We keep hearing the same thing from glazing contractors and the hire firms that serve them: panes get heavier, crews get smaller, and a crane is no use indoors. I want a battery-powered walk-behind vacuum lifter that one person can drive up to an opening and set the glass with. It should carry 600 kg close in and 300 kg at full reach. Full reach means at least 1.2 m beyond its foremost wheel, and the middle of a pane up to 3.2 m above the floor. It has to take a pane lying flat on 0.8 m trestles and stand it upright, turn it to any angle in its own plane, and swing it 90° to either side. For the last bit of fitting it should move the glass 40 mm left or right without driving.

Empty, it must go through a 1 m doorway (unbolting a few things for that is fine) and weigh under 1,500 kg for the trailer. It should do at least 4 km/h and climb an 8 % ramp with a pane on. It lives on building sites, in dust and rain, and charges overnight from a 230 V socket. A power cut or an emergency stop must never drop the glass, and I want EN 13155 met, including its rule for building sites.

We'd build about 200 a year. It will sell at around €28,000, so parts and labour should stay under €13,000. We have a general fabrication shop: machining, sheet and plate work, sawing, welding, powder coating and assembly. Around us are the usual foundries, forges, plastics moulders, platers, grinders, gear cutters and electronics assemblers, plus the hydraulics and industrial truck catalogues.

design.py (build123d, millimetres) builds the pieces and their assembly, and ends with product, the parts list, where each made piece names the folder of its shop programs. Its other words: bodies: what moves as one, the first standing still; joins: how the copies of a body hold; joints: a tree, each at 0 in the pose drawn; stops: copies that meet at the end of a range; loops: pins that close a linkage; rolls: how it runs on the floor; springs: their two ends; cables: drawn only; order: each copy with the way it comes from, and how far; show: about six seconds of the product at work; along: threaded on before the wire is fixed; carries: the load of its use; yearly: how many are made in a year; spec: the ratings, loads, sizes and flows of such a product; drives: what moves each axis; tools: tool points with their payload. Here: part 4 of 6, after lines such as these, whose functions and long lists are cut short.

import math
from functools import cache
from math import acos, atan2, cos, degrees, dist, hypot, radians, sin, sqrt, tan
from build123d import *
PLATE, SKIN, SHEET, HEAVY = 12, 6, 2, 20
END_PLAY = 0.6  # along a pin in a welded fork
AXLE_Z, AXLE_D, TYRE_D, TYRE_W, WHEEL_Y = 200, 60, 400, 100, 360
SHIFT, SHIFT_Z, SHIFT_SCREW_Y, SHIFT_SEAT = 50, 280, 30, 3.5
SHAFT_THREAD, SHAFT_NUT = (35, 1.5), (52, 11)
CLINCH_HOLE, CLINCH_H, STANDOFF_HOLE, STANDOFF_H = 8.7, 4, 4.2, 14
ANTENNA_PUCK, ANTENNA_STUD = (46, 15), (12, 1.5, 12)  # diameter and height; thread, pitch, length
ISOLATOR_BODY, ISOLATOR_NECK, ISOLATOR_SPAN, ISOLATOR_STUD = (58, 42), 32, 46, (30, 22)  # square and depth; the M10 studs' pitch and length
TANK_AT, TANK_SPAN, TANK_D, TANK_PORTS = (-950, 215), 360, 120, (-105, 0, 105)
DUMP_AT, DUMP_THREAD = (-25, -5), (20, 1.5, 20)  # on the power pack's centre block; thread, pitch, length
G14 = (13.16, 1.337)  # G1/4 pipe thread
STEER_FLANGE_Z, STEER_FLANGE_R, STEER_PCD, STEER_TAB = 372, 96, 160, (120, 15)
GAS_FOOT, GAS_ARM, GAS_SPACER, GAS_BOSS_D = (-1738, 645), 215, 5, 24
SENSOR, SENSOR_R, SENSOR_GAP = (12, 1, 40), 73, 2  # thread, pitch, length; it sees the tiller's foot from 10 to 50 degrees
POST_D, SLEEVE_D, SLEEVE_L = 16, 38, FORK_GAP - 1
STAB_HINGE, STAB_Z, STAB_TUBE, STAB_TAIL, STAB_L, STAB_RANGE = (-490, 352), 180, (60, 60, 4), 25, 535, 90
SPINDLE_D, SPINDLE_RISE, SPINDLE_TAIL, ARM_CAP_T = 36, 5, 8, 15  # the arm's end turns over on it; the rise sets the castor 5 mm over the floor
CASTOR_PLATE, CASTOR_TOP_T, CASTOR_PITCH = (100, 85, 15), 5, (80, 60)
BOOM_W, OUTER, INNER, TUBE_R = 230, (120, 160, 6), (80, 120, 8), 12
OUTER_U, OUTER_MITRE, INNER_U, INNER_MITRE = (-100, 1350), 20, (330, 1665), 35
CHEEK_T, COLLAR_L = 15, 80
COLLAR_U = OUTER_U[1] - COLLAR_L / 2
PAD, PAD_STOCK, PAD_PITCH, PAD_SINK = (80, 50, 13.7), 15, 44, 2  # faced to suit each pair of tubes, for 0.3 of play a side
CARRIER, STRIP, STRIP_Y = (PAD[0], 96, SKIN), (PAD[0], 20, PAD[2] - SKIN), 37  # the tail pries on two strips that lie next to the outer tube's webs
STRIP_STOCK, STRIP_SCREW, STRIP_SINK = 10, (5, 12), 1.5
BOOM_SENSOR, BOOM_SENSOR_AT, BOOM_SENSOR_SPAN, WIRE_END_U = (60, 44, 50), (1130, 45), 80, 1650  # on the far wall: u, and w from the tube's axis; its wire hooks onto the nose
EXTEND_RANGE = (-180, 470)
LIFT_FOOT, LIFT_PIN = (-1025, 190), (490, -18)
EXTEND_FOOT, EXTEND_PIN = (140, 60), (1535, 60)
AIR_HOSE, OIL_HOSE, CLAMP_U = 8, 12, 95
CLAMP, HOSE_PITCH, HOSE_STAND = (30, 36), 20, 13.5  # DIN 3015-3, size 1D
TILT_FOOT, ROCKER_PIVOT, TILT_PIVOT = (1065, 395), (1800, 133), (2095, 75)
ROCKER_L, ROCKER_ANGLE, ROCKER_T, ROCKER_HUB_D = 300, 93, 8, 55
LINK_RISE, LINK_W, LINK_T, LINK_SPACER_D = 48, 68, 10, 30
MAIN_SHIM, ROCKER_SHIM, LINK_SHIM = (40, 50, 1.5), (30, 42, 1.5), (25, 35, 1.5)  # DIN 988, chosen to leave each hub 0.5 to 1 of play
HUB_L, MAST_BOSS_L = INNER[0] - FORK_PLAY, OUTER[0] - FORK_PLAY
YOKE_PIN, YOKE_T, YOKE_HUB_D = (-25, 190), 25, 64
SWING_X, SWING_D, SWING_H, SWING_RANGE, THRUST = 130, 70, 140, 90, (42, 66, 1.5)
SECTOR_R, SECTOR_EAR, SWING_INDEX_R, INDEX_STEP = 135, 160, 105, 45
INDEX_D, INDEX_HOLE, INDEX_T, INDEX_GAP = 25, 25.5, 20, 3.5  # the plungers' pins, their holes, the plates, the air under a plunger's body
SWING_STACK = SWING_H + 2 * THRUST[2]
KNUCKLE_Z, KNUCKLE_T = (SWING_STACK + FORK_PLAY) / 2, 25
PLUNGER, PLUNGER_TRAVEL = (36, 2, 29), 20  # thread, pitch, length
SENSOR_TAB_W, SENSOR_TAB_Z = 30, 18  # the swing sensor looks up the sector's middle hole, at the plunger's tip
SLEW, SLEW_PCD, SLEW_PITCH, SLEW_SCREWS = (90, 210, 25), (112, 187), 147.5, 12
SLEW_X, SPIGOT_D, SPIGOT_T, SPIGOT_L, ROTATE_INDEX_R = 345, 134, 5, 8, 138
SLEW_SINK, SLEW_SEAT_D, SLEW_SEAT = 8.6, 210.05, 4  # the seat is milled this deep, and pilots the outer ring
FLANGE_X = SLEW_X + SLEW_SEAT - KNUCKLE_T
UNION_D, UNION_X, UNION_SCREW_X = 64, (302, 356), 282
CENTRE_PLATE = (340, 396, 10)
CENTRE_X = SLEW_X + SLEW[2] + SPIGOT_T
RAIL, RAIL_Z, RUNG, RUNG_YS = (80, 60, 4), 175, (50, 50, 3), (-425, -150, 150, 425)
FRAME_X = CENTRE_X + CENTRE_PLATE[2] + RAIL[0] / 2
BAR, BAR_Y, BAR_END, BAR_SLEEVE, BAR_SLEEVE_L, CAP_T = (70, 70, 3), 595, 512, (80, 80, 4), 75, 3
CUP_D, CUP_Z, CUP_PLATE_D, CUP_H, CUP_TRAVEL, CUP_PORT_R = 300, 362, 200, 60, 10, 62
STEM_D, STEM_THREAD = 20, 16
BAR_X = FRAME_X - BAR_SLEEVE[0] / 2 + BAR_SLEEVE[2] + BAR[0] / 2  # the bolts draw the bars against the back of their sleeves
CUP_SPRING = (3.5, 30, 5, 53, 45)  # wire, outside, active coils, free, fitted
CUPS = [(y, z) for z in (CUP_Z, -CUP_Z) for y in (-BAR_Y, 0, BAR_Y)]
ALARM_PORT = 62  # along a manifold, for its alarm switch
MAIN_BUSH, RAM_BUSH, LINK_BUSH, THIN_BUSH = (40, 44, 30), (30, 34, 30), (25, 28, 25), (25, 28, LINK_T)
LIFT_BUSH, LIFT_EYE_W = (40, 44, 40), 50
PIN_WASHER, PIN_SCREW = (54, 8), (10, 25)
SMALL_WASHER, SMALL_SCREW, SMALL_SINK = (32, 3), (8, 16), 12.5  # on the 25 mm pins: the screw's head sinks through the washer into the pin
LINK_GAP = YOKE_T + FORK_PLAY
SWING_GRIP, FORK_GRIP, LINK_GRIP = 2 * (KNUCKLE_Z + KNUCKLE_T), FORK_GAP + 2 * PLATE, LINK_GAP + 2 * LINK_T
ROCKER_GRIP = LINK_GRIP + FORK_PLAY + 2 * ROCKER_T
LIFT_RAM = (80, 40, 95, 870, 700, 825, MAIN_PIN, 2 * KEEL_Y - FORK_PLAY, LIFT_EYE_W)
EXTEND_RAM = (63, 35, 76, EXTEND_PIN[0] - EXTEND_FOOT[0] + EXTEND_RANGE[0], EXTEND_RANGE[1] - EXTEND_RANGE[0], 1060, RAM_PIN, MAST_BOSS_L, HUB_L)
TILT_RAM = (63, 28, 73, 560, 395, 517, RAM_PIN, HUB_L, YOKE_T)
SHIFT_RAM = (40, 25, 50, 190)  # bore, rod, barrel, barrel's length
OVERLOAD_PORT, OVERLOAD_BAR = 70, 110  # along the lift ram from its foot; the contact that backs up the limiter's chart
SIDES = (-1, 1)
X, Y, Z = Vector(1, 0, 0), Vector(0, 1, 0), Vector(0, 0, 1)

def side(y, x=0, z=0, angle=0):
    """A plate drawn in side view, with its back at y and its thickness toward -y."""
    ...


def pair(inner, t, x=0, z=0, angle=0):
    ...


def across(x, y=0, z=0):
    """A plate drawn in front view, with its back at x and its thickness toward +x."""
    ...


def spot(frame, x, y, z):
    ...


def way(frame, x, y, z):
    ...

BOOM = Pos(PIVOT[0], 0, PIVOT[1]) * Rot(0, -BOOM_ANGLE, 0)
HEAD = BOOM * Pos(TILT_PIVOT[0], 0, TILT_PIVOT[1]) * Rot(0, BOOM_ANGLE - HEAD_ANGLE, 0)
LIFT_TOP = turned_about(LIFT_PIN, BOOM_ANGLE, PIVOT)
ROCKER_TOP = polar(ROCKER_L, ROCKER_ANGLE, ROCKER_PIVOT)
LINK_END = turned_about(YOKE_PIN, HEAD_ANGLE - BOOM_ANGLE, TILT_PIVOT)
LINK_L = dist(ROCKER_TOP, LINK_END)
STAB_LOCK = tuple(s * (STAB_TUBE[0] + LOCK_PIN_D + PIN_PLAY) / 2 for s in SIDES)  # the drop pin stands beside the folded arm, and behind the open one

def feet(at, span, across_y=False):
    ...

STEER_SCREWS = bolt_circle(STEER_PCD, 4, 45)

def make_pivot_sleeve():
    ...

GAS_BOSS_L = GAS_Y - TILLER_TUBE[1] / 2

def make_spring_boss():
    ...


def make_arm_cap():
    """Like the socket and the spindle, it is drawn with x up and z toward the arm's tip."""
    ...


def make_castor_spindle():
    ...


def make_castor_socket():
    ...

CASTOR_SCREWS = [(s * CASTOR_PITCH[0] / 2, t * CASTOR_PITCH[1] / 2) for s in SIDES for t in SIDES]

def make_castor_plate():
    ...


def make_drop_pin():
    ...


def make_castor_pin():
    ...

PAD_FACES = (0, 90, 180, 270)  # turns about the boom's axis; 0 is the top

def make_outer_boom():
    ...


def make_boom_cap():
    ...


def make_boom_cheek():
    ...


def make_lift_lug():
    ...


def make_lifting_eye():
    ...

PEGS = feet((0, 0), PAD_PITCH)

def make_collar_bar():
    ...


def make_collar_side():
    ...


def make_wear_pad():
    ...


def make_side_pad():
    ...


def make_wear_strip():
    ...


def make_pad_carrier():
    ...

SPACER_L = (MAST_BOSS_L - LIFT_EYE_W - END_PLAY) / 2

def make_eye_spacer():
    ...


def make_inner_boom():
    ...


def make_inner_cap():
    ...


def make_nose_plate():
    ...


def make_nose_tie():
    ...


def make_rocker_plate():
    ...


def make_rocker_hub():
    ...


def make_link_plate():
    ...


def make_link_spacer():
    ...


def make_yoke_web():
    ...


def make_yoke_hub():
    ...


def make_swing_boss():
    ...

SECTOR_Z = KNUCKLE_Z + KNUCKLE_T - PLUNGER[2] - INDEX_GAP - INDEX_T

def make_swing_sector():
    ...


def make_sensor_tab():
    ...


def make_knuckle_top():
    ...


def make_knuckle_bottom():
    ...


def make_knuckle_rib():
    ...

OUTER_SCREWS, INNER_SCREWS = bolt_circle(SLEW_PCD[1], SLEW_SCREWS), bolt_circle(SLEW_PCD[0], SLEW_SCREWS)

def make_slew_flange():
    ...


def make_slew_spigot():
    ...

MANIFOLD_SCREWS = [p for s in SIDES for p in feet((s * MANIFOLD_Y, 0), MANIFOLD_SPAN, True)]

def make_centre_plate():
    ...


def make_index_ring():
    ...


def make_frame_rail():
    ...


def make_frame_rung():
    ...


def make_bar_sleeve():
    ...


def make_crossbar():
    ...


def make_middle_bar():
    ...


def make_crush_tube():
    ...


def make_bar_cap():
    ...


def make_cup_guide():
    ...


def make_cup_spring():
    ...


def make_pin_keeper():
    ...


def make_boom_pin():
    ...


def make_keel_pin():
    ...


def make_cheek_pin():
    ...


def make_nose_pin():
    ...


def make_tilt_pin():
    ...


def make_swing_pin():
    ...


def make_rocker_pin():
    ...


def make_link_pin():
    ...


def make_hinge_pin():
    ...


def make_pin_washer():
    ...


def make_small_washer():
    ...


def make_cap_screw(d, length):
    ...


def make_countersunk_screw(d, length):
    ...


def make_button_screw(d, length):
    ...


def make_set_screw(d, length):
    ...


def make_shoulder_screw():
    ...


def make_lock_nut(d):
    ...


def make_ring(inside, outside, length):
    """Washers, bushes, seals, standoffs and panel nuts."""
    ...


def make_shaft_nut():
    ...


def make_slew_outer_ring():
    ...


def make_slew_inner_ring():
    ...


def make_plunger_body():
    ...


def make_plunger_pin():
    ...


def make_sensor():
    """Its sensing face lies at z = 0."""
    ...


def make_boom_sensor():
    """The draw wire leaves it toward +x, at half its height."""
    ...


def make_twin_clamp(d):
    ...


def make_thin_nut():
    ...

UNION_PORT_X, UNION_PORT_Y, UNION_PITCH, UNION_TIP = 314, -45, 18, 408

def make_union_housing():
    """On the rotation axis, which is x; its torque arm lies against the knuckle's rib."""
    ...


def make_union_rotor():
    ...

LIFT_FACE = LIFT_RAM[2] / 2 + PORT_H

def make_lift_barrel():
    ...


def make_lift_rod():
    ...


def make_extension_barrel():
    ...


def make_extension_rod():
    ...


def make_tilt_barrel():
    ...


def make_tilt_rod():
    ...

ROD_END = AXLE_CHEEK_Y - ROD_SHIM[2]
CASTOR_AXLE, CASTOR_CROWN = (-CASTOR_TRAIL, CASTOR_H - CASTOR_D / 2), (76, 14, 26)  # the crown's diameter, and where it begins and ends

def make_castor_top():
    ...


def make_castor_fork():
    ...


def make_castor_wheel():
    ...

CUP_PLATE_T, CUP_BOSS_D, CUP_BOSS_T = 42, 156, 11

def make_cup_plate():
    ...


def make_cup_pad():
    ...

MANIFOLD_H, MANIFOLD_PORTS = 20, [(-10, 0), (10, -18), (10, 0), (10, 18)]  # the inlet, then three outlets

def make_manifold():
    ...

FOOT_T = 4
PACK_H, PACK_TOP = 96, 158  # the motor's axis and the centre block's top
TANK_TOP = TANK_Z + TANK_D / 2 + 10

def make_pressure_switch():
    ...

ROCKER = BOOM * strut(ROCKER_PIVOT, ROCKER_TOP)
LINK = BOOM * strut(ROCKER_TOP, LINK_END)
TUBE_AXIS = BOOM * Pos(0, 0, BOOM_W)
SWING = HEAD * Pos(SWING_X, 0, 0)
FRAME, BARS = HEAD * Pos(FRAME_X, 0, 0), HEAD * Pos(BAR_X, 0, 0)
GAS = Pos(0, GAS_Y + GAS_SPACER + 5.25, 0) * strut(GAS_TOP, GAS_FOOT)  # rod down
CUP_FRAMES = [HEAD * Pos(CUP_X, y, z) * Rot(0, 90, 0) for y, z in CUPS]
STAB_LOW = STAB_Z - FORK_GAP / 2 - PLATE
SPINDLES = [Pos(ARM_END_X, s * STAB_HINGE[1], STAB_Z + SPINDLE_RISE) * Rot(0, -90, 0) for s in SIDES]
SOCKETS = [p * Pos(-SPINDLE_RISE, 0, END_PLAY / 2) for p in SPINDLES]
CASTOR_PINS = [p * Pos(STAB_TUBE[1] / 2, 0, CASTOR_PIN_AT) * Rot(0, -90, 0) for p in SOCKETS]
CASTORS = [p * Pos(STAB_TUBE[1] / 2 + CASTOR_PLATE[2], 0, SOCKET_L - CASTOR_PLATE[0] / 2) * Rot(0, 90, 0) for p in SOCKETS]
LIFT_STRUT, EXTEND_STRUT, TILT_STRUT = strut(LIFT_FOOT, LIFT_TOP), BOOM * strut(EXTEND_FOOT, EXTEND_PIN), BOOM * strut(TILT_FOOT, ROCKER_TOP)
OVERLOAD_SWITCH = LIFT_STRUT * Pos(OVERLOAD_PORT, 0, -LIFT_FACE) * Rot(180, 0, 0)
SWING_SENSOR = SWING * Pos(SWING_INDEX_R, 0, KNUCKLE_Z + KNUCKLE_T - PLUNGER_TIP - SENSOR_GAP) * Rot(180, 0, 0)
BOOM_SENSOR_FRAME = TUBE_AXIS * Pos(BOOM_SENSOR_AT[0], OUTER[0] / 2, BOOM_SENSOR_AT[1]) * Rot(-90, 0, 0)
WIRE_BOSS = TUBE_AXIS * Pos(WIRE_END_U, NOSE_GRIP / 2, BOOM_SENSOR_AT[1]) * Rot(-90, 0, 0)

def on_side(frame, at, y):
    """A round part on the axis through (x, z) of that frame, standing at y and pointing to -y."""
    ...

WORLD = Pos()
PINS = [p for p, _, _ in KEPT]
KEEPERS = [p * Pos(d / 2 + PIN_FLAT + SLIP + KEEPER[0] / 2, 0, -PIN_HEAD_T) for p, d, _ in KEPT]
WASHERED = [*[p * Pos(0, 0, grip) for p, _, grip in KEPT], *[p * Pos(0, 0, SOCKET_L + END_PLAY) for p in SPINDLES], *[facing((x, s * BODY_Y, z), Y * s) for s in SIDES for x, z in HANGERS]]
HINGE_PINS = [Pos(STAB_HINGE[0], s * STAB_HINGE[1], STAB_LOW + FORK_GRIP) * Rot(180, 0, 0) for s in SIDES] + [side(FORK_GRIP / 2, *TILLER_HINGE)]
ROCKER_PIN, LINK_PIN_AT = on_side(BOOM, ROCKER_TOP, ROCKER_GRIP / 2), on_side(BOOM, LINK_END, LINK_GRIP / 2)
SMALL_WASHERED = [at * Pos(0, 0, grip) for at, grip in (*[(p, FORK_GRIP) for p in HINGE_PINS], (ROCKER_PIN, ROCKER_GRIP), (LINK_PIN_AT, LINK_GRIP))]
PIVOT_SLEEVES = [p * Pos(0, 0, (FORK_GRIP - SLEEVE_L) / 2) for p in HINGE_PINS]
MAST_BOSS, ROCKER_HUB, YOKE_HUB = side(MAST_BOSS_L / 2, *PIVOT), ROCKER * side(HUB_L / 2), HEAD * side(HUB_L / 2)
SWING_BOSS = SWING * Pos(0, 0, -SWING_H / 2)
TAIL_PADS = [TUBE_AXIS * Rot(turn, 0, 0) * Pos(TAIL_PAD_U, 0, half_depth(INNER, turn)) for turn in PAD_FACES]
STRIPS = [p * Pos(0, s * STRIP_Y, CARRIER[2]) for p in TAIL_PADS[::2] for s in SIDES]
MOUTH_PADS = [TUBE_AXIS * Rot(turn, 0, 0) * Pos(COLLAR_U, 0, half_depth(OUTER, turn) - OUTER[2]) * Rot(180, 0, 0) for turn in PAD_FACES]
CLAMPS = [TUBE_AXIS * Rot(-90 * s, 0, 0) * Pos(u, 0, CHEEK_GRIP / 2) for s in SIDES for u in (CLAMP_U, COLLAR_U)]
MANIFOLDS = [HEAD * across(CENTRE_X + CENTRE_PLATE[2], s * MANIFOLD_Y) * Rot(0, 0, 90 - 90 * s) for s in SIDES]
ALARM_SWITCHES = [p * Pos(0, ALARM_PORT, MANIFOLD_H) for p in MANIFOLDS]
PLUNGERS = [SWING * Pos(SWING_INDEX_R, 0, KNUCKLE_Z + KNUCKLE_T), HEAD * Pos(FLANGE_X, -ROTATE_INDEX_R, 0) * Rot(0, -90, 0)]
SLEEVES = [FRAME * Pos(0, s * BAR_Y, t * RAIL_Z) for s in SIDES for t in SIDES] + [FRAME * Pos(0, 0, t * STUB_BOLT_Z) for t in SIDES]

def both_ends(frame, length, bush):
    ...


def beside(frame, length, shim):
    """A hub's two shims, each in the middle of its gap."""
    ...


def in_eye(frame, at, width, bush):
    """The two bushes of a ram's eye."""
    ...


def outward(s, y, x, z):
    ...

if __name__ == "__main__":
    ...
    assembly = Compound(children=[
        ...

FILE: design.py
        *[p * Pos(-SPINDLE_RISE, 0, -ARM_CAP_T) * make_arm_cap() for p in SPINDLES],  # Arm cap
        *[p * make_castor_spindle() for p in SPINDLES],  # Castor spindle
        *[p * make_pivot_sleeve() for p in PIVOT_SLEEVES[:2]],  # Pivot sleeve
        PIVOT_SLEEVES[2] * make_pivot_sleeve(),  # Tiller sleeve-1
        *[p * make_ring(*LINK_BUSH) for sleeve in PIVOT_SLEEVES for p in both_ends(sleeve, SLEEVE_L, LINK_BUSH)],  # Link bush
        *[p * make_hinge_pin() for p in HINGE_PINS],  # Hinge pin
        *[Pos(STAB_HINGE[0] + STAB_LOCK[0], s * (STAB_HINGE[1] + STAB_LOCK[1]), STAB_LOW + FORK_GRIP) * Rot(180, 0, 0) * make_drop_pin() for s in SIDES],  # Drop pin
        *[p * make_castor_socket() for p in SOCKETS],  # Castor socket
        *[p * make_castor_pin() for p in CASTOR_PINS],  # Castor pin
        *[p * Pos(0, 0, -CASTOR_PLATE[2]) * make_castor_plate() for p in CASTORS],  # Castor plate
        *[p * make_castor_top() for p in CASTORS],  # Castor top
        *[p * make_castor_fork() for p in CASTORS],  # Castor fork
        *[p * side(0, *CASTOR_AXLE) * make_castor_wheel() for p in CASTORS],  # Castor wheel
        *[p * Pos(x, y, CASTOR_TOP_T) * make_cap_screw(8, 16) for p in CASTORS for x, y in CASTOR_SCREWS],  # Castor screw

        *[p * make_ring(*MAIN_BUSH) for frame, length in ((MAST_BOSS, MAST_BOSS_L), (YOKE_HUB, HUB_L), (SWING_BOSS, SWING_H)) for p in both_ends(frame, length, MAIN_BUSH)],  # Main bush
        *[p * make_ring(*MAIN_SHIM) for frame, length in ((MAST_BOSS, MAST_BOSS_L), (YOKE_HUB, HUB_L), (on_side(BOOM, LIFT_PIN, MAST_BOSS_L / 2), MAST_BOSS_L)) for p in beside(frame, length, MAIN_SHIM)],  # Main shim
        TUBE_AXIS * make_outer_boom(),  # Outer boom-1
        TUBE_AXIS * Pos(OUTER_U[0], 0, 0) * Rot(0, OUTER_MITRE, 0) * across(-CAP_T) * make_boom_cap(),  # Boom cap-1
        *[BOOM * p * make_boom_cheek() for p in pair(OUTER[0] / 2, CHEEK_T)],  # Boom cheek
        *[BOOM * p * make_lift_lug() for p in pair(OUTER[0] / 2, CHEEK_T)],  # Lift lug
        BOOM * side(CHEEK_T / 2) * make_lifting_eye(),  # Lifting eye-1

        *[TUBE_AXIS * Rot(turn, 0, 0) * Pos(COLLAR_U, 0, OUTER[1] / 2) * make_collar_bar() for turn in PAD_FACES[::2]],  # Collar bar
        *[TUBE_AXIS * Rot(turn, 0, 0) * Pos(COLLAR_U, 0, OUTER[0] / 2) * make_collar_side() for turn in PAD_FACES[1::2]],  # Collar side
        *[p * make_wear_pad() for p in MOUTH_PADS[::2]],  # Wear pad
        *[p * make_side_pad() for p in TAIL_PADS[1::2] + MOUTH_PADS[1::2]],  # Side pad
        *[p * Pos(x, y, PAD[2] - PAD_SINK) * make_countersunk_screw(8, 20) for p in TAIL_PADS[1::2] for x, y in PEGS],  # Pad screw
        *[p * make_pad_carrier() for p in TAIL_PADS[::2]],  # Pad carrier
        *[p * make_wear_strip() for p in STRIPS],  # Wear strip
        *[p * Pos(x, y, STRIP[2] - STRIP_SINK) * make_countersunk_screw(*STRIP_SCREW) for p in STRIPS for x, y in PEGS],  # Strip screw
        *[p * Pos(x, y, -OUTER[2] - CHEEK_T) * Rot(180, 0, 0) * make_set_screw(8, 30) for p in MOUTH_PADS for x, y in PEGS],  # Pad peg
        *[p * make_twin_clamp(AIR_HOSE) for p in CLAMPS[:2]],  # Air hose clamp
        *[p * make_twin_clamp(OIL_HOSE) for p in CLAMPS[2:]],  # Oil hose clamp
        *[p * Pos(0, 0, 2 * HOSE_STAND) * make_cap_screw(6, 40) for p in CLAMPS],  # Clamp screw
        BOOM_SENSOR_FRAME * make_boom_sensor(),  # Boom sensor-1
        *[BOOM_SENSOR_FRAME * Pos(x, y, FOOT_T) * make_cap_screw(6, 10) for x, y in feet((0, 0), BOOM_SENSOR_SPAN)],  # Sensor screw
        LIFT_STRUT * make_lift_barrel(),  # Lift barrel-1
        LIFT_STRUT * Pos(dist(LIFT_FOOT, LIFT_TOP) - LIFT_RAM[3], 0, 0) * make_lift_rod(),  # Lift rod-1
        *[p * make_ring(*LIFT_BUSH) for p in (*in_eye(WORLD, LIFT_FOOT, LIFT_RAM[7], LIFT_BUSH), side(LIFT_BUSH[2] / 2, *LIFT_TOP))],  # Lift bush
        OVERLOAD_SWITCH * make_pressure_switch(),  # Overload switch-1
        *[BOOM * p * make_eye_spacer() for p in pair((LIFT_EYE_W + END_PLAY) / 2, SPACER_L, *LIFT_PIN)],  # Eye spacer
        EXTEND_STRUT * make_extension_barrel(),  # Extension barrel-1
        EXTEND_STRUT * Pos(-EXTEND_RANGE[0], 0, 0) * make_extension_rod(),  # Extension rod-1
        *[p * make_ring(*RAM_BUSH) for at, width in ((EXTEND_FOOT, EXTEND_RAM[7]), (EXTEND_PIN, EXTEND_RAM[8])) for p in in_eye(BOOM, at, width, RAM_BUSH)],  # Extension bush
        PINS[0] * make_keel_pin(),  # Keel pin-1
        *[p * make_boom_pin() for p in PINS[1:3]],  # Boom pin
        PINS[3] * make_cheek_pin(),  # Cheek pin-1
        *[p * make_pin_keeper() for p in KEEPERS[:4] + KEEPERS[8:]],  # Pin keeper
        *[p * make_pin_washer() for p in WASHERED],  # Pin washer
        *[p * Pos(0, 0, PIN_WASHER[1]) * make_countersunk_screw(*PIN_SCREW) for p in WASHERED],  # Pin screw
        *[p * make_small_washer() for p in SMALL_WASHERED],  # Small washer
        *[p * Pos(0, 0, SMALL_WASHER[1]) * make_countersunk_screw(*SMALL_SCREW) for p in SMALL_WASHERED],  # Small pin screw

        TUBE_AXIS * make_inner_boom(),  # Inner boom-1
        TUBE_AXIS * Pos(INNER_U[1], 0, 0) * Rot(0, -INNER_MITRE, 0) * across(0) * make_inner_cap(),  # Inner cap-1
        *[BOOM * p * make_nose_plate() for p in pair(INNER[0] / 2, PLATE)],  # Nose plate
        BOOM * Pos(0, 0, EXTEND_PIN[1] - 32) * make_nose_tie(),  # Nose tie-1
        WIRE_BOSS * make_spring_boss(),  # Wire boss-1
        WIRE_BOSS * Pos(0, 0, GAS_BOSS_L) * make_ring(8.1, 14, GAS_SPACER),  # Spacer sleeve-3
        WIRE_BOSS * Pos(0, 0, GAS_BOSS_L) * make_shoulder_screw(),  # Shoulder screw-3
        *[p * make_nose_pin() for p in PINS[4:7]],  # Nose pin
        PINS[7] * make_tilt_pin(),  # Tilt pin-1
        *[p * make_pin_keeper() for p in KEEPERS[4:8]],  # Nose keeper
        TILT_STRUT * make_tilt_barrel(),  # Tilt barrel-1
        TILT_STRUT * Pos(dist(TILT_FOOT, ROCKER_TOP) - TILT_RAM[3], 0, 0) * make_tilt_rod(),  # Tilt rod-1
        *[p * make_ring(*RAM_BUSH) for p in in_eye(BOOM, TILT_FOOT, TILT_RAM[7], RAM_BUSH)],  # Tilt foot bush
        on_side(BOOM, ROCKER_TOP, TILT_RAM[8] / 2) * make_ring(*LINK_BUSH),  # Tilt rod bush-1
        *[ROCKER * p * make_rocker_plate() for p in pair(ROCKER_GRIP / 2 - ROCKER_T, ROCKER_T)],  # Rocker plate
        ROCKER_HUB * make_rocker_hub(),  # Rocker hub-1
        *[p * make_ring(*RAM_BUSH) for p in both_ends(ROCKER_HUB, HUB_L, RAM_BUSH)],  # Rocker bush
        *[p * make_ring(*ROCKER_SHIM) for p in beside(ROCKER_HUB, HUB_L, ROCKER_SHIM)],  # Rocker shim
        ROCKER_PIN * make_rocker_pin(),  # Rocker pin-1
        *[LINK * p * make_link_plate() for p in pair(LINK_GAP / 2, LINK_T)],  # Link plate
        LINK * side(LINK_GAP / 2, LINK_L / 2, LINK_RISE) * make_link_spacer(),  # Link spacer-1
        *[LINK * p * make_ring(*THIN_BUSH) for p in pair(LINK_GAP / 2, LINK_T)],  # Thin bush
        LINK_PIN_AT * make_link_pin(),  # Link pin-1
        *[p * make_ring(*LINK_SHIM) for at, width in ((LINK_END, YOKE_T), (ROCKER_TOP, TILT_RAM[8]), (ROCKER_TOP, LINK_GRIP)) for p in beside(on_side(BOOM, at, width / 2), width, LINK_SHIM)],  # Link shim

        HEAD * side(YOKE_T / 2) * make_yoke_web(),  # Yoke web-1
        YOKE_HUB * make_yoke_hub(),  # Yoke hub-1
        on_side(HEAD, YOKE_PIN, YOKE_T / 2) * make_ring(*LINK_BUSH),  # Link bush-7
        SWING_BOSS * make_swing_boss(),  # Swing boss-1
        SWING * Pos(0, 0, SECTOR_Z) * make_swing_sector(),  # Swing sector-1
        *[SWING * Pos(0, 0, z) * make_ring(*THRUST) for z in (-SWING_H / 2 - THRUST[2], SWING_H / 2)],  # Thrust washer
        *[p * make_ring(*MAIN_SHIM) for p in beside(SWING * Pos(0, 0, -SWING_STACK / 2), SWING_STACK, MAIN_SHIM)],  # Main shim
        SWING * Pos(0, 0, SENSOR_TAB_Z) * make_sensor_tab(),  # Sensor tab-1
        SWING_SENSOR * make_sensor(),  # Swing sensor-1
        SWING * Pos(SWING_INDEX_R, 0, SENSOR_TAB_Z) * Rot(180, 0, 0) * make_thin_nut(),  # Sensor nut-4
        SWING * Pos(0, 0, KNUCKLE_Z) * make_knuckle_top(),  # Knuckle top-1
        SWING * Pos(0, 0, -KNUCKLE_Z - KNUCKLE_T) * make_knuckle_bottom(),  # Knuckle bottom-1
        HEAD * side(PLATE / 2) * make_knuckle_rib(),  # Knuckle rib-1
        HEAD * across(FLANGE_X) * make_slew_flange(),  # Slew flange-1
        PINS[8] * make_swing_pin(),  # Swing pin-1
        *[p * make_plunger_body() for p in PLUNGERS],  # Plunger body
        *[p * make_plunger_pin() for p in PLUNGERS],  # Plunger pin
        HEAD * across(SLEW_X) * make_slew_outer_ring(),  # Slew outer ring-1
        HEAD * across(SLEW_X) * make_slew_inner_ring(),  # Slew inner ring-1
        *[HEAD * across(SLEW_X + SLEW[2] - SLEW_SINK, *at) * make_cap_screw(8, 35) for at in OUTER_SCREWS],  # Slew screw
        HEAD * across(SLEW_X + SLEW[2]) * make_slew_spigot(),  # Slew spigot-1
        HEAD * make_union_housing(),  # Union housing-1
        HEAD * make_union_rotor(),  # Union rotor-1
        HEAD * outward(1, PLATE / 2 + FOOT_T, UNION_SCREW_X, 0) * make_cap_screw(6, 16),  # Union screw-1
        HEAD * across(CENTRE_X + SPIGOT_L) * make_shaft_nut(),  # Shaft nut-4
        *[HEAD * across(CENTRE_X + CENTRE_PLATE[2], *at) * make_cap_screw(8, 35) for at in INNER_SCREWS],  # Slew screw

        HEAD * across(CENTRE_X) * make_centre_plate(),  # Centre plate-1
        HEAD * across(CENTRE_X - INDEX_T) * make_index_ring(),  # Index ring-1
        *[FRAME * side(0, 0, s * RAIL_Z) * make_frame_rail() for s in SIDES],  # Frame rail
        *[FRAME * Pos(0, y, 0) * make_frame_rung() for y in RUNG_YS],  # Frame rung
        *[p * make_bar_sleeve() for p in SLEEVES],  # Bar sleeve
        *[BARS * Pos(0, s * BAR_Y, 0) * make_crossbar() for s in SIDES],  # Crossbar
        *[BARS * Rot(turn, 0, 0) * make_middle_bar() for turn in (180, 0)],  # Middle bar
        *[BARS * Pos(0, y, 0) * Rot(0 if z > 0 else 180, 0, 0) * Pos(0, 0, BAR_END) * make_bar_cap() for y, z in CUPS],  # Bar cap
        *[p * across(BAR_X - FRAME_X - BAR[0] / 2) * make_crush_tube() for p in SLEEVES],  # Crush tube
        *[p * across(BAR_X - FRAME_X + BAR[0] / 2) * make_button_screw(10, 90) for p in SLEEVES],  # Sleeve bolt
        *[p * Pos(-BAR_SLEEVE[0] / 2, 0, 0) * Rot(0, -90, 0) * make_lock_nut(10) for p in SLEEVES],  # Sleeve nut
        *[p * Pos(0, 0, -CUP_TRAVEL - BAR[0]) * make_cup_guide() for p in CUP_FRAMES],  # Cup guide
        *[p * Pos(0, 0, -CUP_SPRING[4]) * make_cup_spring() for p in CUP_FRAMES],  # Cup spring
        *[p * make_cup_plate() for p in CUP_FRAMES],  # Cup plate
        *[p * Pos(0, 0, CUP_PLATE_T) * make_cup_pad() for p in CUP_FRAMES],  # Cup pad
        *[p * Pos(0, 0, -CUP_TRAVEL - BAR[0] - 3) * make_ring(17, 30, 3) for p in CUP_FRAMES],  # Stem washer
        *[p * Pos(0, 0, -CUP_TRAVEL - BAR[0] - 3) * Rot(180, 0, 0) * make_lock_nut(STEM_THREAD) for p in CUP_FRAMES],  # Stem nut
        *[p * make_manifold() for p in MANIFOLDS],  # Manifold
        *[p * make_pressure_switch() for p in ALARM_SWITCHES],  # Alarm switch
        *[HEAD * across(CENTRE_X + CENTRE_PLATE[2] + MANIFOLD_H, *at) * make_cap_screw(6, 30) for at in MANIFOLD_SCREWS],  # Manifold screw
    ])


PAYLOAD = 600
RED, BLACK, ZINC = "#d8161c paint", "#141518 paint", "zinc steel"
S355, S235, DC01, PIN_STEEL = "structural steel S355", "mild steel S235", "steel DC01", "alloy steel 42CrMo4"


def made(material, finish, *names):
    return {name: {"folder": name.lower().replace(" ", "_"), "material": material, "finish": finish} for name in names}


def unit(bought, material, finish, grams, *threads):
    return {"bought": bought, "material": material, "finish": finish, "grams": grams, **({"threads": list(threads)} if threads else {})}


def thread(d, pitch, start, end, male=False):
    return {"male": male, "d": d, "pitch": pitch, "from": list(start), "to": list(end)}


def n(name, first, last=None):
    """Copies 1 to first, or first to last."""
    return [f"{name}-{k}" for k in (range(first, last + 1) if last else range(1, first + 1))]


def ones(*names):
    return [f"{name}-1" for name in names]


def joined(how, first, *others):
    return [[first, other, how] for other in others]


def put(copies, come_from, travel):
    return {"put": [copies] if isinstance(copies, str) else copies, "from": list(come_from), "travel": travel}


def both(name, travel, first=1):
    """The near and the far copy, each from its own side."""
    return [put(f"{name}-{first}", -Y, travel), put(f"{name}-{first + 1}", Y, travel)]


def along(copies, *moves):
    return {"put": [copies] if isinstance(copies, str) else copies, "path": [list(m) for m in moves]}


def group(name, *steps):
    return {"group": name, "steps": list(steps)}


def joint(name, kind, on, moves, at, axis, limits=None, **words):
    return {"name": name, "type": kind, "on": on, "moves": moves, "at": list(at), "axis": list(axis), **({"range": list(limits)} if limits else {}), **words}


def stop(name, at, first, second):
    return {"joint": name, "at": at, "between": [first, second]}


def xz(frame, at):
    return spot(frame, at[0], 0, at[1])


def ram_name(ram, valves="double counterbalance valve"):
    """The load pushes and pulls on the extension and tilt rams, so both of their ports are held; it only pushes on the lift ram."""
    return f"hydraulic cylinder {ram[0]}/{ram[1]} x {ram[4]}, cross-tube ends with composite bushes, {valves}, 180 bar"


U, W, F, V = way(BOOM, 1, 0, 0), way(BOOM, 0, 0, 1), way(HEAD, 1, 0, 0), way(HEAD, 0, 0, 1)
LIFT_WAY, TILT_WAY, GAS_WAY = way(LIFT_STRUT, 1, 0, 0), way(TILT_STRUT, 1, 0, 0), way(GAS, 1, 0, 0)
HANDS = (("right", -1, 1), ("left", 1, 2))  # name, side, number of the copy
NIPPLE = thread(*G14, (0, 0, 0), (0, 0, -10), True)
BUSH = ("steel strip with sintered bronze and PTFE lining", "bronze")
TYRE_NAME, CASTOR_NAME = "solid rubber tyre 4.00-8 on a bolted steel rim, 400 x 100, 1100 kg", "heavy swivel castor, top plate 100 x 85, 140 high, nylon wheel 100 x 36, 500 kg"
LIFT_NAME, KINGPIN_NAME = ram_name(LIFT_RAM, "counterbalance valve, G1/4 test port and manual lowering screw"), "taper roller bearing 32012, 60 x 95 x 23"
DRIVE_NAME = "drive wheel unit: brushless motor 24 V 1.2 kW with Hall sensors, gearbox 32:1, spring brake 24 V, wheel 250 x 80 with a soft, grooved polyurethane tyre for 1200 kg"
HEAD_NAME, GAS_NAME = "tiller head 24 V with two loop grips, thumb throttles, horn buttons and belly button", "tiller return gas spring 8/18, eye ends, stroke 95, length 278, 400 N"
SHIFT_NAME, VALVE_NAME = "hydraulic cylinder 40/25 x 100, through rod, saddle foot, port restrictors, 180 bar", "monoblock hand valve, 4 spring-centred spools, each with a switch for each way, 20 l/min, G1/4"
UNION_NAME = "rotary union for vacuum, 2 passages and a 4-way slip ring, push-in fittings 8 mm, M35x1.5 shaft, torque arm"
TAPER_NAME, SLEW_NAME = "taper roller bearing 32008, 40 x 68 x 19", "bolted crossed roller bearing 90 x 210 x 25, static 76.8 kN"
PLUNGER_NAME, CUP_NAME = "index plunger M36x2, spring-loaded, hardened pin 25, travel 20, no rest position", "vacuum suction cup 300 mm, silicone on an aluminium plate, steel stem with M16 end, G1/4 ball valve, 3000 N"


def device(bought, finish, grams, d=22, threaded=14):
    return unit(bought, "PA6", finish, grams, thread(d, 1.5, (0, 0, -0.5), (0, 0, -threaded), True))


PIECES = {
    **made(S355, RED, "Floor", "Battery frame", "Bulkhead", "Keel", "Sill rib", "Front wall", "Side panel", "Cross plate", "Axle cheek", "Front plate", "Axle boss", "Mast side", "Mast back", "Mast boss", "Tail cheek", "Top deck", "Lower deck",
           "Tail plate", "Ballast hanger", "Shelf ledge", "Pin keeper", "Castor spindle", "Castor plate", "Steering housing", "Stabiliser foot", "Stabiliser ear", "Stop post", "Stabiliser arm", "Arm flag", "Arm cap", "Pivot sleeve", "Castor socket", "Hub", "Shelf", "Outer boom", "Boom cap", "Boom cheek",
           "Lift lug", "Lifting eye", "Collar bar", "Collar side", "Rocker plate", "Rocker hub", "Link plate", "Link spacer", "Yoke web", "Yoke hub", "Swing boss", "Swing sector", "Sensor tab", "Knuckle top", "Knuckle bottom",
           "Knuckle rib", "Slew flange", "Centre plate", "Index ring", "Frame rail", "Frame rung", "Bar sleeve", "Crossbar", "Middle bar", "Bar cap", "Crush tube", "Cup guide"),
    **made(S355, BLACK, "Inner boom", "Inner cap", "Pad carrier", "Wire boss", "Nose plate", "Nose tie", "Nose keeper", "Steering shaft", "Steering flange", "Fork block", "Fork ear", "Fork post", "Tiller foot", "Tiller stem", "Tiller sleeve", "Spring boss"),
    **made(S235, BLACK, "Ballast plate"),
    **made(DC01, BLACK, "Hood top", "Left hood bevel", "Right hood bevel", "Hood skirt", "Hood front", "Axle cover", "Cover side", "Control box", "Valve box", "Control box top", "Valve box top", "Box bottom",
           "Control box bottom", "Box rim", "Control box lid", "Valve box lid"),
    **made(S355, ZINC, "Battery bar", "Eye spacer", "Pin washer", "Small washer", "Slew spigot", "Hub cap", "Drop pin", "Castor pin", "Seal sleeve"),
    **made(PIN_STEEL, "chrome", "Boom pin", "Keel pin", "Cheek pin", "Nose pin", "Tilt pin", "Swing pin", "Rocker pin", "Link pin", "Hinge pin", "Axle"),
    **made("acetal (POM)", "white plastic", "Wear pad", "Side pad", "Wear strip"),
    **made("stainless steel 304", "stainless steel", "Cup spring"),
    **made("FR4", "green", "Relay board"),
    **{name: {"bought": size} for name, size in {
        "Housing screw": "ISO4762 M8x25", "Castor screw": "ISO4762 M8x16", "Sensor nut": "ISO4035 M12x1",
        "Battery stud": "ROD M8x240", "Battery nut": "ISO7040 M8", "Receiver screw": "ISO4762 M6x16", "Union screw": "ISO4762 M6x16", "Rod bolt": "ISO4017 M12x30", "Wheel bolt": "ISO4017 M12x40", "Fork bolt": "ISO4017 M10x75", "Foot screw": "ISO4762 M6x10",
        "Keel screw": "ISO4762 M6x20", "Box screw": "ISO4762 M8x12", "Unit screw": "ISO4762 M8x20", "Board screw": "ISO4762 M3x6", "Saddle screw": "ISO10642 M12x80", "Steering stop": "ISO4762 M12x16",
        "Clamp screw": "ISO4762 M6x40", "Slew screw": "ISO4762 M8x35", "Manifold screw": "ISO4762 M6x30", "Drive screw": "ISO10642 M10x40", "Pad screw": "ISO10642 M8x20", "Head bolt": "ISO7380 M8x65",
        "Sleeve bolt": "ISO7380 M10x90", "Pad peg": "ISO4026 M8x30", "Wheel nut": "ISO7040 M12", "Fork nut": "ISO7040 M10", "Head nut": "ISO7040 M8", "Sleeve nut": "ISO7040 M10", "Stem nut": "ISO7040 M16",
        "Earth screw": "ISO4762 M6x12", "Entry screw": "ISO4762 M6x16", "Sensor screw": "ISO4762 M6x10", "Strip screw": "ISO10642 M5x12",
        "Gland nut": "ISO4035 M12x1.5", "Antenna nut": "ISO4035 M12x1.5", "Stem washer": "ISO7089 M16", "Clinch nut": "CLINCH M6", "Standoff": f"STANDOFF M3x{STANDOFF_H}"}.items()},
    **{name: {"bought": size, "finish": "blackened steel"} for name, size in {"Hood screw": "ISO7380 M5x8", "Isolator screw": "ISO7380 M5x8", "Cover screw": "ISO7380 M6x10", "Pin screw": "ISO10642 M10x25", "Small pin screw": "ISO10642 M8x16"}.items()},
    "Panel plug": unit("snap-in blanking plug for a 52 mm hole", "LDPE", "#d8161c plastic", 6), "Deck plug": unit("snap-in blanking plug for a 25 mm hole", "LDPE", "black plastic", 2),
    "Main shim": unit("shim ring 40 x 50 x 1.5, steel, DIN 988", "steel", "steel", 8.3), "Rocker shim": unit("shim ring 30 x 42 x 1.5, steel, DIN 988", "steel", "steel", 8),
    "Link shim": unit("shim ring 25 x 35 x 1.5, steel, DIN 988", "steel", "steel", 5.5),
    **{name: unit("inductive switch M12x1, 4 mm range, 24 V, PNP NO", "brass", "chrome", 25, thread(*SENSOR[:2], (0, 0, 0), (0, 0, SENSOR[2]), True)) for name in ("Tiller sensor", "Stabiliser sensor", "Swing sensor")},
    "Boom sensor": unit("boom length and angle sensor 24 V: draw wire of 1 m and inclinometer, two channels, IP67", "aluminium", "black plastic", 300),
    "Load limiter": unit("rated capacity limiter 24 V, PL d, with a two-axis inclinometer, 16 inputs and 6 outputs of 4 A, IP67", "aluminium", "aluminium", 550),
    "Dump valve": unit("solenoid cartridge valve 2/2 M20x1.5, 24 V 20 W, open without power, 20 l/min, 250 bar", "steel", "blackened steel", 330, thread(*DUMP_THREAD[:2], (0, 0, 0), (0, 0, -DUMP_THREAD[2]), True)),
    "Cable entry": unit("cable entry plate 230 x 90 with membrane grommets and a face seal, IP65", "PA6", "black plastic", 150),
    "Lid seal": unit("self-adhesive gasket of closed-cell EPDM foam, section 8 x 6", "foam", "black rubber", 8), "Stud boot": unit("push-on terminal boot for an M10 stud", "rubber EPDM", "#b01830 rubber", 12),
    "Shoulder screw": unit("shoulder screw ISO 7379 8 x 16, M6", "steel", "blackened steel", 13, thread(6, 1, (0, 0, 0), (0, 0, -11), True)),
    "Spacer sleeve": unit("nylon spacer 8 x 14 x 5", "PA6", "black plastic", 1), "Box grommet": unit("flanged harness grommet for a 200 x 100 opening", "rubber EPDM", "black rubber", 35),
    "Window grommet": unit("flanged harness grommet for a 120 x 75 opening", "rubber EPDM", "black rubber", 28),
    "Duct grommet": unit("flanged cable grommet for a 90 mm hole", "rubber EPDM", "black rubber", 20), "Mast grommet": unit("flanged cable grommet for a 60 mm hole", "rubber EPDM", "black rubber", 14),
    "Small grommet": unit("flanged cable grommet for a 40 mm hole", "rubber EPDM", "black rubber", 8), "Wall grommet": unit("flanged cable grommet for a 50 mm hole", "rubber EPDM", "black rubber", 11),
    **{name: {"bought": "GLAND M12", "finish": "black plastic"} for name in ("Gland", "Cord gland")},
    "Battery liner": unit("self-adhesive EPDM foam strip 6 x 3", "foam", "black rubber", 4),
    "Earth washer": unit("serrated washer DIN 6798 A 6.4", "spring steel", ZINC, 0.4), "Rod shim": unit("shim ring 12 x 18 x 1, steel, DIN 988", "steel", "steel", 1.1),
    "Shaft nut": unit("self-locking slotted shaft nut M35x1.5", "steel", ZINC, 90, thread(*SHAFT_THREAD, (0, 0, 0), (0, 0, SHAFT_NUT[1]))),
    "Buffer": unit("rubber buffer 30 x 22, M8 stud", "rubber", "black rubber", 30, thread(8, 1.25, (0, 0, 0), (0, 0, -10), True)),
    "Air hose clamp": unit("twin clamp DIN 3015-3, 8 mm", "aluminium", "aluminium", 60), "Oil hose clamp": unit("twin clamp DIN 3015-3, 12 mm", "aluminium", "aluminium", 60),
    "Union housing": unit(UNION_NAME, "aluminium", "aluminium", 420),
    "Union rotor": unit(UNION_NAME, "stainless steel", "stainless steel", 560, thread(*SHAFT_THREAD, X * (CENTRE_X + 2), X * (UNION_TIP - 12), True)),
    "Radio receiver": unit("two-channel safety radio receiver 24 V 433 MHz, PL d, 3 relay outputs, SMA antenna socket", "ABS", "grey plastic", 90),
    "Antenna": unit("through-hole puck antenna 433 MHz, 46 x 15, M12x1.5 stud, with gasket, RG174 lead and SMA plug, IP67", "ASA", "black plastic", 45,
                    thread(*ANTENNA_STUD[:2], (0, 0, -0.5), (0, 0, -ANTENNA_STUD[2]), True)),
    "Main bush": unit("wrapped composite bush 40 x 44 x 30", *BUSH, 60), "Rocker bush": unit("wrapped composite bush 30 x 34 x 30", *BUSH, 46),
    "Link bush": unit("wrapped composite bush 25 x 28 x 25", *BUSH, 24), "Thin bush": unit("wrapped composite bush 25 x 28 x 10", *BUSH, 10),
    "Axle bush": unit("wrapped composite bush 60 x 65 x 40", *BUSH, 150), "Thrust washer": unit("composite thrust washer 42 x 66 x 1.5", *BUSH, 23),
    "Bearing cup": unit(TAPER_NAME, "bearing steel 100Cr6", "ground steel", 85), "Bearing cone": unit(TAPER_NAME, "bearing steel 100Cr6", "ground steel", 185),
    "Kingpin cup": unit(KINGPIN_NAME, "bearing steel 100Cr6", "ground steel", 160), "Kingpin cone": unit(KINGPIN_NAME, "bearing steel 100Cr6", "ground steel", 440),
    "Kingpin seal": unit("radial shaft seal 75 x 100 x 10, NBR", "rubber NBR", "black rubber", 55),
    **{name: unit("radial shaft seal 50 x 68 x 8, NBR", "rubber NBR", "black rubber", 25) for name in ("Hub seal", "Steering seal")},
    "Slew outer ring": unit(SLEW_NAME, "bearing steel", "ground steel", 3041),
    "Slew inner ring": unit(SLEW_NAME, "bearing steel", "ground steel", 1859, *[thread(8, 1.25, (x, y, SLEW[2]), (x, y, 0)) for x, y in INNER_SCREWS]),
    "Plunger body": unit(PLUNGER_NAME, "steel", ZINC, 340, thread(*PLUNGER[:2], (0, 0, -1), (0, 0, -PLUNGER[2]), True)), "Plunger pin": unit(PLUNGER_NAME, "steel", "black plastic", 310),
    "Lift barrel": unit(LIFT_NAME, "steel", "#a9abad paint", 16500, thread(*G14, (OVERLOAD_PORT, 0, -LIFT_FACE), (OVERLOAD_PORT, 0, 12 - LIFT_FACE))), "Lift rod": unit(LIFT_NAME, "steel, hard chromed", "chrome", 9500),
    "Lift bush": unit(LIFT_NAME, *BUSH, 80), "Extension bush": unit(ram_name(EXTEND_RAM), *BUSH, 46), "Tilt foot bush": unit(ram_name(TILT_RAM), *BUSH, 46), "Tilt rod bush": unit(ram_name(TILT_RAM), *BUSH, 24),
    "Overload switch": unit(f"electronic pressure switch G1/4 24 V for 250 bar, damped, with a 4 to 20 mA output and a contact that opens at {OVERLOAD_BAR} bar", "steel", ZINC, 120, NIPPLE),
    "Extension barrel": unit(ram_name(EXTEND_RAM), "steel", "#a9abad paint", 15000), "Extension rod": unit(ram_name(EXTEND_RAM), "steel, hard chromed", "chrome", 10000),
    "Tilt barrel": unit(ram_name(TILT_RAM), "steel", BLACK, 6500), "Tilt rod": unit(ram_name(TILT_RAM), "steel, hard chromed", "chrome", 3500),
    "Shift barrel": unit(SHIFT_NAME, "steel", BLACK, 2800, *[thread(12, 1.75, (0, s * SHIFT_SCREW_Y, AXLE_Z + AXLE_D / 2 - SHIFT_Z), (0, s * SHIFT_SCREW_Y, -SHIFT_RAM[2] / 2)) for s in SIDES]),
    "Shift rod": unit(SHIFT_NAME, "steel, hard chromed", "chrome", 1300, *[thread(12, 1.75, Y * s * ROD_END, Y * s * (ROD_END - 25)) for s in SIDES]),
    "Gas spring tube": unit(GAS_NAME, S235, BLACK, 108), "Gas spring rod": unit(GAS_NAME, "steel C35", "chrome", 76),
    "Tyre": unit(TYRE_NAME, "rubber NR", "#232324 rubber", 9500), "Rim": unit(TYRE_NAME, "steel", RED, 3700), "Rim bolt": unit(TYRE_NAME, "steel", ZINC, 17),
    "Drive unit": unit(DRIVE_NAME, "cast iron", BLACK, 27000, *[thread(10, 1.5, (x, y, STEER_FLANGE_Z), (x, y, STEER_FLANGE_Z - 25)) for x, y in STEER_SCREWS]),
    "Drive wheel": unit(DRIVE_NAME, "cast iron with a polyurethane tyre", "#232324 plastic", 9000),
    "Castor top": unit(CASTOR_NAME, "steel", "blackened steel", 600), "Castor fork": unit(CASTOR_NAME, "steel", "blackened steel", 700), "Castor wheel": unit(CASTOR_NAME, "PA6", "#ecd3a0 plastic", 280),
    "Tiller head": unit(HEAD_NAME, "PA6-GF30", "#5d6670 plastic", 1400), "Tiller grip": unit(HEAD_NAME, "PA6-GF30", "black plastic", 300),
    "Throttle": unit(HEAD_NAME, "PA6", "#f0a060 plastic", 30), "Horn button": unit(HEAD_NAME, "PA6", "#f0a060 plastic", 8), "Belly button": unit(HEAD_NAME, "PA6", "#b01830 plastic", 60),
    "Cup plate": unit(CUP_NAME, "aluminium", "aluminium", 2400, thread(STEM_THREAD, 2, (0, 0, -CUP_TRAVEL - BAR[0]), (0, 0, -CUP_TRAVEL - BAR[0] - 26), True)),
    "Cup pad": unit(CUP_NAME, "silicone", "#dcdce0 rubber", 1300),
    "Manifold": unit("vacuum manifold, 1 inlet and 3 outlets with push-in fittings 8 mm, and a G1/4 port", "aluminium", "aluminium", 250, thread(*G14, (0, ALARM_PORT, MANIFOLD_H), (0, ALARM_PORT, MANIFOLD_H - 12))),

    "Battery": unit("sealed lead-acid traction battery 12 V 120 Ah", "PP", "#2c2d30 plastic", 36000),
    "Power pack": unit("hydraulic power pack 24 V 2 kW, gear pump 6 l/min at 160 bar, relief valve 180 bar, M20x1.5 cavity from P to T, 5 l tank, starting solenoid with a 5 A control fuse", "steel", "#34363a paint", 19000,
                       thread(*DUMP_THREAD[:2], (*DUMP_AT, PACK_TOP), (*DUMP_AT, PACK_TOP - DUMP_THREAD[2] - 2))),
    "Charger": unit("battery charger 230 V to 24 V 15 A, with mains fuse, thermal cut-out and drive inhibit contact", "aluminium", "aluminium", 1300),
    "Main contactor": unit("DC contactor 24 V 200 A", "PA6", "black plastic", 450), "Main fuse": unit("fuse block with a 200 A strip fuse, blade fuses of 20 A and 15 A on its battery side, and a negative bus bar", "PA6", "black plastic", 250),
    "Vacuum tank": unit("steel vacuum reservoir 3 l, three G1/4 ports", "steel", "#2b5ea8 paint", 2500, *[thread(*G14, (x, 0, TANK_TOP), (x, 0, TANK_TOP - 12)) for x in TANK_PORTS]),
    "Vacuum pump": unit("diaphragm vacuum pump 24 V 60 W, 35 l/min, -85 kPa", "aluminium", "aluminium", 1800),
    "Check valve": unit("check valve G1/4 with push-in fitting 8 mm", "brass", "brass", 60, NIPPLE),
    "Vacuum switch": unit("vacuum switch G1/4, closes at -70 kPa, opens at -75 kPa", "brass", "brass", 110, NIPPLE),
    "Alarm switch": unit("vacuum switch G1/4, closed only while the vacuum is deeper than -65 kPa", "brass", "brass", 110, NIPPLE),
    "Release valve": unit("detented solenoid valve 3/2 G1/4, two coils 24 V 5 W, stays where it is without power, with position switch and water-stop membrane filter", "aluminium", "aluminium", 340, NIPPLE),
    "Traction controller": unit("brushless traction controller 24 V 150 A with brake and contactor outputs, and inputs for creep speed and for an inhibit each way", "aluminium", "#2c2d30 plastic", 1100),
    "Hand valve": unit(VALVE_NAME, "cast iron", "#34363a paint", 7000), "Valve lever": unit(VALVE_NAME, "steel", "blackened steel", 110),
    "Pendant": unit("pendant station 24 V with grip button, two release buttons and stop", "ABS", "#f4623a plastic", 450),
    "Green lamp": device("signal lamp 22 mm 24 V green", "green plastic", 20), "Red lamp": device("signal lamp 22 mm 24 V red", "red plastic", 20), "Amber lamp": device("signal lamp 22 mm 24 V amber", "#f0a020 plastic", 20),
    "Sounder": device("buzzer 22 mm 24 V", "black plastic", 25), "Horn": device("electronic panel horn 22 mm 24 V 2 W, 95 dB, IP65", "black plastic", 25),
    "Stop button": device("emergency stop button 22 mm, 40 mm head, twist release, 2 NC", "red plastic", 60),
    "Isolator": unit("battery isolator switch 24 V 200 A, M10 studs, with a 20 A auxiliary pole, flange mount", "PA6", "black plastic", 280,
                     *[thread(5, 0.8, (0, s * ISOLATOR_SPAN / 2, -SHEET), (0, s * ISOLATOR_SPAN / 2, -SHEET - 10)) for s in SIDES]),
    "Charge socket": device("vehicle mains inlet 230 V 6 A, two poles and earth, with cap and moulded lead, IP44, 22 mm mount", "black plastic", 40, threaded=24),
    "Key switch": device("key switch 22 mm, 2 positions, 3 NO", "chrome", 60),
    "Vacuum gauge": device("panel vacuum gauge 50 mm, -100 to 0 kPa", "white plastic", 90, 50), "Battery meter": device("battery meter 50 mm 24 V", "black plastic", 70, 50),
    **{name: unit("panel nut M22x1.5", "PA6", "grey plastic", 4, thread(22, 1.5, (0, 0, 0), (0, 0, 6))) for name in ("Panel nut", "Inlet nut")},
    "Dial nut": unit("panel nut M50x1.5", "PA6", "grey plastic", 8, thread(50, 1.5, (0, 0, 0), (0, 0, 8))),
}
PIECES["Fork post"]["folder"], PIECES["Tiller sleeve"]["folder"], PIECES["Nose keeper"]["folder"], PIECES["Wire boss"]["folder"] = "stop_post", "pivot_sleeve", "pin_keeper", "spring_boss"


def pin_end(first, last=None):
    return n("Pin washer", first, last or first) + n("Pin screw", first, last or first)


def small_end(k):
    return [f"Small washer-{k}", f"Small pin screw-{k}"]


BODIES = {
    "chassis": ["Floor-1"],
    "axle": ones("Axle", "Shift barrel") + n("Saddle screw", 2) + n("Bearing cone", 2, 5) + n("Shaft nut", 2),
    **{f"{hand} wheel": [f"{name}-{k}" for name in ("Hub", "Hub seal", "Hub cap", "Rim", "Tyre")] + n("Bearing cup", 2 * k, 2 * k + 1)
       + [c for name in ("Rim bolt", "Wheel bolt", "Wheel nut") for c in n(name, 6 * k - 5, 6 * k)] for hand, _, k in HANDS},
    "steering": ones("Steering shaft", "Steering flange", "Drive unit", "Fork block", "Fork bolt", "Fork nut", "Seal sleeve", "Shoulder screw", "Spacer sleeve", "Kingpin cone", "Bearing cone", "Tiller sensor", "Sensor nut")
    + n("Drive screw", 4) + n("Fork ear", 2) + n("Fork post", 2) + ["Shaft nut-3", "Hinge pin-3"] + small_end(3),
    "drive wheel": ["Drive wheel-1"],
    "tiller": ones("Tiller foot", "Tiller stem", "Tiller sleeve", "Spring boss", "Tiller head", "Belly button", "Head bolt", "Head nut", "Gland") + n("Tiller grip", 2) + n("Throttle", 2) + n("Link bush", 5, 6)
    + n("Horn button", 2) + ["Shoulder screw-2", "Spacer sleeve-2"],
    "gas tube": ["Gas spring tube-1"], "gas rod": ["Gas spring rod-1"],
    **{f"{hand} stabiliser": [f"{name}-{k}" for name in ("Stabiliser arm", "Arm flag", "Arm cap", "Pivot sleeve", "Castor spindle")] + n("Link bush", 2 * k - 1, 2 * k) + pin_end(9 + k) for hand, _, k in HANDS},
    **{f"{hand} castor socket": [f"{name}-{k}" for name in ("Castor socket", "Castor plate", "Castor top")] + n("Castor screw", 4 * k - 3, 4 * k) for hand, _, k in HANDS},
    **{f"{hand} castor pin": [f"Castor pin-{k}"] for hand, _, k in HANDS},
    **{f"{hand} castor fork": [f"Castor fork-{k}"] for hand, _, k in HANDS},
    **{f"{hand} castor": [f"Castor wheel-{k}"] for hand, _, k in HANDS},
    **{f"{hand} drop pin": [f"Drop pin-{k}"] for hand, _, k in HANDS},
    **{f"lever {k}": [f"Valve lever-{k}"] for k in range(1, 5)},
    "boom": ones("Outer boom", "Boom cap", "Lifting eye", "Extension barrel", "Cheek pin", "Boom sensor") + [c for name in ("Boom cheek", "Lift lug", "Collar bar", "Collar side", "Air hose clamp", "Oil hose clamp", "Eye spacer", "Boom pin") for c in n(name, 2)]
    + n("Clamp screw", 4) + n("Sensor screw", 2) + n("Wear pad", 2) + n("Side pad", 3, 4) + n("Pad peg", 8) + pin_end(2, 4) + n("Pin keeper", 2, 4) + n("Extension bush", 2) + n("Main shim", 2) + n("Main shim", 5, 6),
    "lift barrel": ones("Lift barrel", "Overload switch") + n("Lift bush", 2), "lift rod": ["Lift rod-1", "Lift bush-3"],
    "inner boom": ones("Inner boom", "Inner cap", "Nose tie", "Extension rod", "Tilt pin", "Wire boss") + n("Nose plate", 2) + n("Nose pin", 3) + pin_end(5, 8)
    + n("Pad carrier", 2) + n("Wear strip", 4) + n("Strip screw", 8) + n("Side pad", 2) + n("Pad screw", 4) + ["Shoulder screw-3", "Spacer sleeve-3"]
    + n("Nose keeper", 4) + n("Extension bush", 3, 4) + n("Main shim", 3, 4) + n("Rocker shim", 2),
    "tilt barrel": ["Tilt barrel-1", *n("Tilt foot bush", 2)], "tilt rod": ones("Tilt rod", "Tilt rod bush"),
    "rocker": ones("Rocker hub", "Rocker pin") + n("Rocker plate", 2) + n("Rocker bush", 2) + n("Link shim", 3, 6) + small_end(4),
    "link": ones("Link spacer", "Link pin") + n("Link plate", 2) + n("Thin bush", 2) + n("Link shim", 2) + small_end(5),
    "yoke": ones("Yoke web", "Yoke hub", "Swing boss", "Swing sector", "Sensor tab", "Swing sensor") + n("Main bush", 3, 6) + n("Thrust washer", 2) + ["Link bush-7", "Sensor nut-4"],
    "knuckle": ones("Knuckle top", "Knuckle bottom", "Knuckle rib", "Slew flange", "Swing pin", "Slew outer ring", "Union housing", "Union screw") + n("Plunger body", 2) + n("Slew screw", 12) + pin_end(9) + ["Pin keeper-5"]
    + n("Main shim", 7, 8),
    "swing plunger": ["Plunger pin-1"], "rotation plunger": ["Plunger pin-2"],
    "frame": ones("Centre plate", "Index ring", "Slew inner ring", "Slew spigot", "Union rotor") + ["Shaft nut-4"] + n("Slew screw", 13, 24) + [c for name in ("Frame rail", "Crossbar", "Middle bar", "Manifold", "Alarm switch") for c in n(name, 2)] + n("Frame rung", 4)
    + n("Manifold screw", 4) + [c for name in ("Bar sleeve", "Bar cap", "Crush tube", "Sleeve bolt", "Sleeve nut", "Cup guide", "Cup spring") for c in n(name, 6)],
    **{f"cup {k}": [f"Cup plate-{k}", f"Cup pad-{k}", f"Stem washer-{k}", f"Stem nut-{k}"] for k in range(1, 7)},
}

BAR_CUPS = {"Crossbar-1": (1, 4), "Crossbar-2": (3, 6), "Middle bar-1": (5,), "Middle bar-2": (2,)}
CRUSH_TUBE_OF = {4: 1, 1: 2, 6: 3, 3: 4, 5: 5, 2: 6}  # cup: the crush tube beside it
# Screws and studs that have no lock nut, but for those of the covers, are set with thread-locking compound; no join says so
JOINS = [  # MAG fillets; the crush tubes, the cup guides and the sheet covers are TIG welded and dressed flush
    *joined("weld", "Floor-1", "Bulkhead-1", "Front wall-1", *n("Battery frame", 2), *n("Keel", 2), *n("Side panel", 2)),
    *joined("weld", "Bulkhead-1", *n("Keel", 2), *n("Mast side", 2), *n("Tail cheek", 2), *n("Side panel", 2)),
    *joined("weld", "Front wall-1", *n("Keel", 2), *n("Axle cheek", 2), *n("Side panel", 2)),
    *joined("weld", "Cross plate-1", *n("Keel", 2), *n("Axle cheek", 2)),
    *joined("weld", "Front plate-1", *n("Axle cheek", 2)),
    *joined("weld", "Mast boss-1", *n("Mast side", 2)), *joined("weld", "Mast back-1", *n("Mast side", 2)),
    *joined("weld", "Lower deck-1", *n("Mast side", 2), *n("Tail cheek", 2)),
    *joined("weld", "Top deck-1", *n("Mast side", 2), *n("Tail cheek", 2)), *joined("weld", "Tail plate-1", *n("Tail cheek", 2)),
    *[j for _, _, k in HANDS for j in (
        *joined("weld", f"Sill rib-{k}", "Floor-1", f"Keel-{k}", f"Side panel-{k}"), [f"Small grommet-{k}", f"Keel-{k}", "glue"],
        [f"Battery liner-{k}", f"Battery frame-{k}", "glue"], [f"Thrust washer-{k}", "Swing boss-1", "glue"],
        [f"Axle boss-{k}", f"Axle cheek-{k}", "weld"], [f"Axle bush-{k}", f"Axle boss-{k}", "press"],
        *joined("weld", f"Stabiliser foot-{k}", f"Side panel-{k}", *n("Stabiliser ear", 2 * k - 1, 2 * k)), *joined("weld", f"Stop post-{k}", *n("Stabiliser ear", 2 * k - 1, 2 * k)),
        *joined("weld", f"Stabiliser arm-{k}", f"Arm flag-{k}", f"Arm cap-{k}", f"Pivot sleeve-{k}"), *joined("press", f"Pivot sleeve-{k}", *n("Link bush", 2 * k - 1, 2 * k)),
        [f"Castor spindle-{k}", f"Arm cap-{k}", "weld"], [f"Castor plate-{k}", f"Castor socket-{k}", "weld"], *joined("weld", f"Tail cheek-{k}", *n("Ballast hanger", 2 * k - 1, 2 * k)),
        *joined("weld", f"Side panel-{k}", *n("Shelf ledge", 2 * k - 1, 2 * k)), [f"Panel plug-{k}", f"Side panel-{k}", "snap"], [f"Deck plug-{k}", "Top deck-1", "snap"],
        *joined("press", f"Hub-{k}", f"Hub seal-{k}", f"Hub cap-{k}", *n("Bearing cup", 2 * k, 2 * k + 1)),
        *joined("weld", f"{('Right', 'Left')[k - 1]} hood bevel-1", "Hood top-1", f"Hood skirt-{k}"), [f"Hood skirt-{k}", "Hood front-1", "weld"], [f"Cover side-{k}", "Axle cover-1", "weld"],
        *joined("weld", f"Fork ear-{k}", "Fork block-1", *n("Fork post", 2)), [f"Thin bush-{k}", f"Link plate-{k}", "press"],
        *joined("weld", f"Frame rail-{k}", *n("Frame rung", 4), "Centre plate-1", f"Bar sleeve-{k}", f"Bar sleeve-{k + 2}", f"Bar sleeve-{k + 4}"))],
    ["Hood top-1", "Hood front-1", "weld"], ["Pendant-1", "Hood top-1", "rests"],
    *joined("weld", "Control box-1", "Control box top-1", "Control box bottom-1", *n("Box rim", 2)), ["Box rim-1", "Control box bottom-1", "weld"], ["Box rim-2", "Control box top-1", "weld"],
    *joined("press", "Control box-1", *n("Standoff", 8), *n("Clinch nut", 6)), *joined("press", "Control box bottom-1", *n("Clinch nut", 11, 14)),
    ["Lid seal-1", "Control box lid-1", "glue"], *joined("press", "Isolator-1", *n("Stud boot", 2)),
    *joined("weld", "Valve box-1", "Valve box top-1", "Box bottom-1"), *joined("press", "Valve box-1", *n("Clinch nut", 7, 10)), ["Box grommet-1", "Box bottom-1", "glue"],
    *joined("press", "Steering housing-1", *ones("Bearing cup", "Steering seal", "Kingpin cup", "Kingpin seal")), ["Steering shaft-1", "Steering flange-1", "weld"],
    *[[f"Pin keeper-{k}", plate, "weld"] for k, plate in enumerate(("Keel-2", "Boom cheek-2", "Lift lug-2", "Boom cheek-2", "Knuckle top-1"), 1)], *joined("weld", "Nose plate-2", "Wire boss-1", *n("Nose keeper", 4)),
    *joined("weld", "Tiller foot-1", "Tiller stem-1", "Tiller sleeve-1", "Spring boss-1"), *joined("press", "Tiller sleeve-1", *n("Link bush", 5, 6)),
    *joined("press", "Mast boss-1", *n("Main bush", 2)), *joined("press", "Yoke hub-1", *n("Main bush", 3, 4)), *joined("press", "Swing boss-1", *n("Main bush", 5, 6)), ["Yoke web-1", "Link bush-7", "press"],
    *joined("weld", "Outer boom-1", "Boom cap-1", "Lifting eye-1", *n("Boom cheek", 2), *n("Lift lug", 2), *n("Collar bar", 2), *n("Collar side", 2)),
    *joined("glue", "Bulkhead-1", "Mast grommet-1", *n("Duct grommet", 2)), ["Window grommet-1", "Valve box-1", "glue"],
    ["Small grommet-3", "Top deck-1", "glue"], ["Small grommet-4", "Lower deck-1", "glue"], ["Wall grommet-1", "Front wall-1", "glue"],
    *joined("weld", "Inner boom-1", "Inner cap-1", *n("Nose plate", 2), *n("Pad carrier", 2)), *joined("weld", "Inner cap-1", *n("Nose plate", 2)), *joined("weld", "Nose tie-1", *n("Nose plate", 2)),
    *joined("weld", "Rocker hub-1", *n("Rocker plate", 2)), *joined("press", "Rocker hub-1", *n("Rocker bush", 2)), *joined("weld", "Link spacer-1", *n("Link plate", 2)),
    *joined("weld", "Yoke web-1", "Yoke hub-1", "Swing boss-1"), *joined("weld", "Swing boss-1", "Swing sector-1", "Sensor tab-1"),
    *joined("weld", "Knuckle rib-1", "Knuckle top-1", "Knuckle bottom-1"), *joined("weld", "Slew flange-1", "Knuckle top-1", "Knuckle bottom-1"), ["Index ring-1", "Centre plate-1", "weld"],
    *[j for bar, cups in BAR_CUPS.items() for k in cups for j in joined("weld", bar, f"Bar cap-{k}", f"Cup guide-{k}", f"Crush tube-{CRUSH_TUBE_OF[k]}")],
]

CASTOR_PIN_OUT = 100
PINS_OUT = {hand: {f"{hand} drop pin": FORK_GRIP, f"{hand} stabiliser": STAB_RANGE, f"{hand} castor pin": CASTOR_PIN_OUT} for hand, _, _ in HANDS}
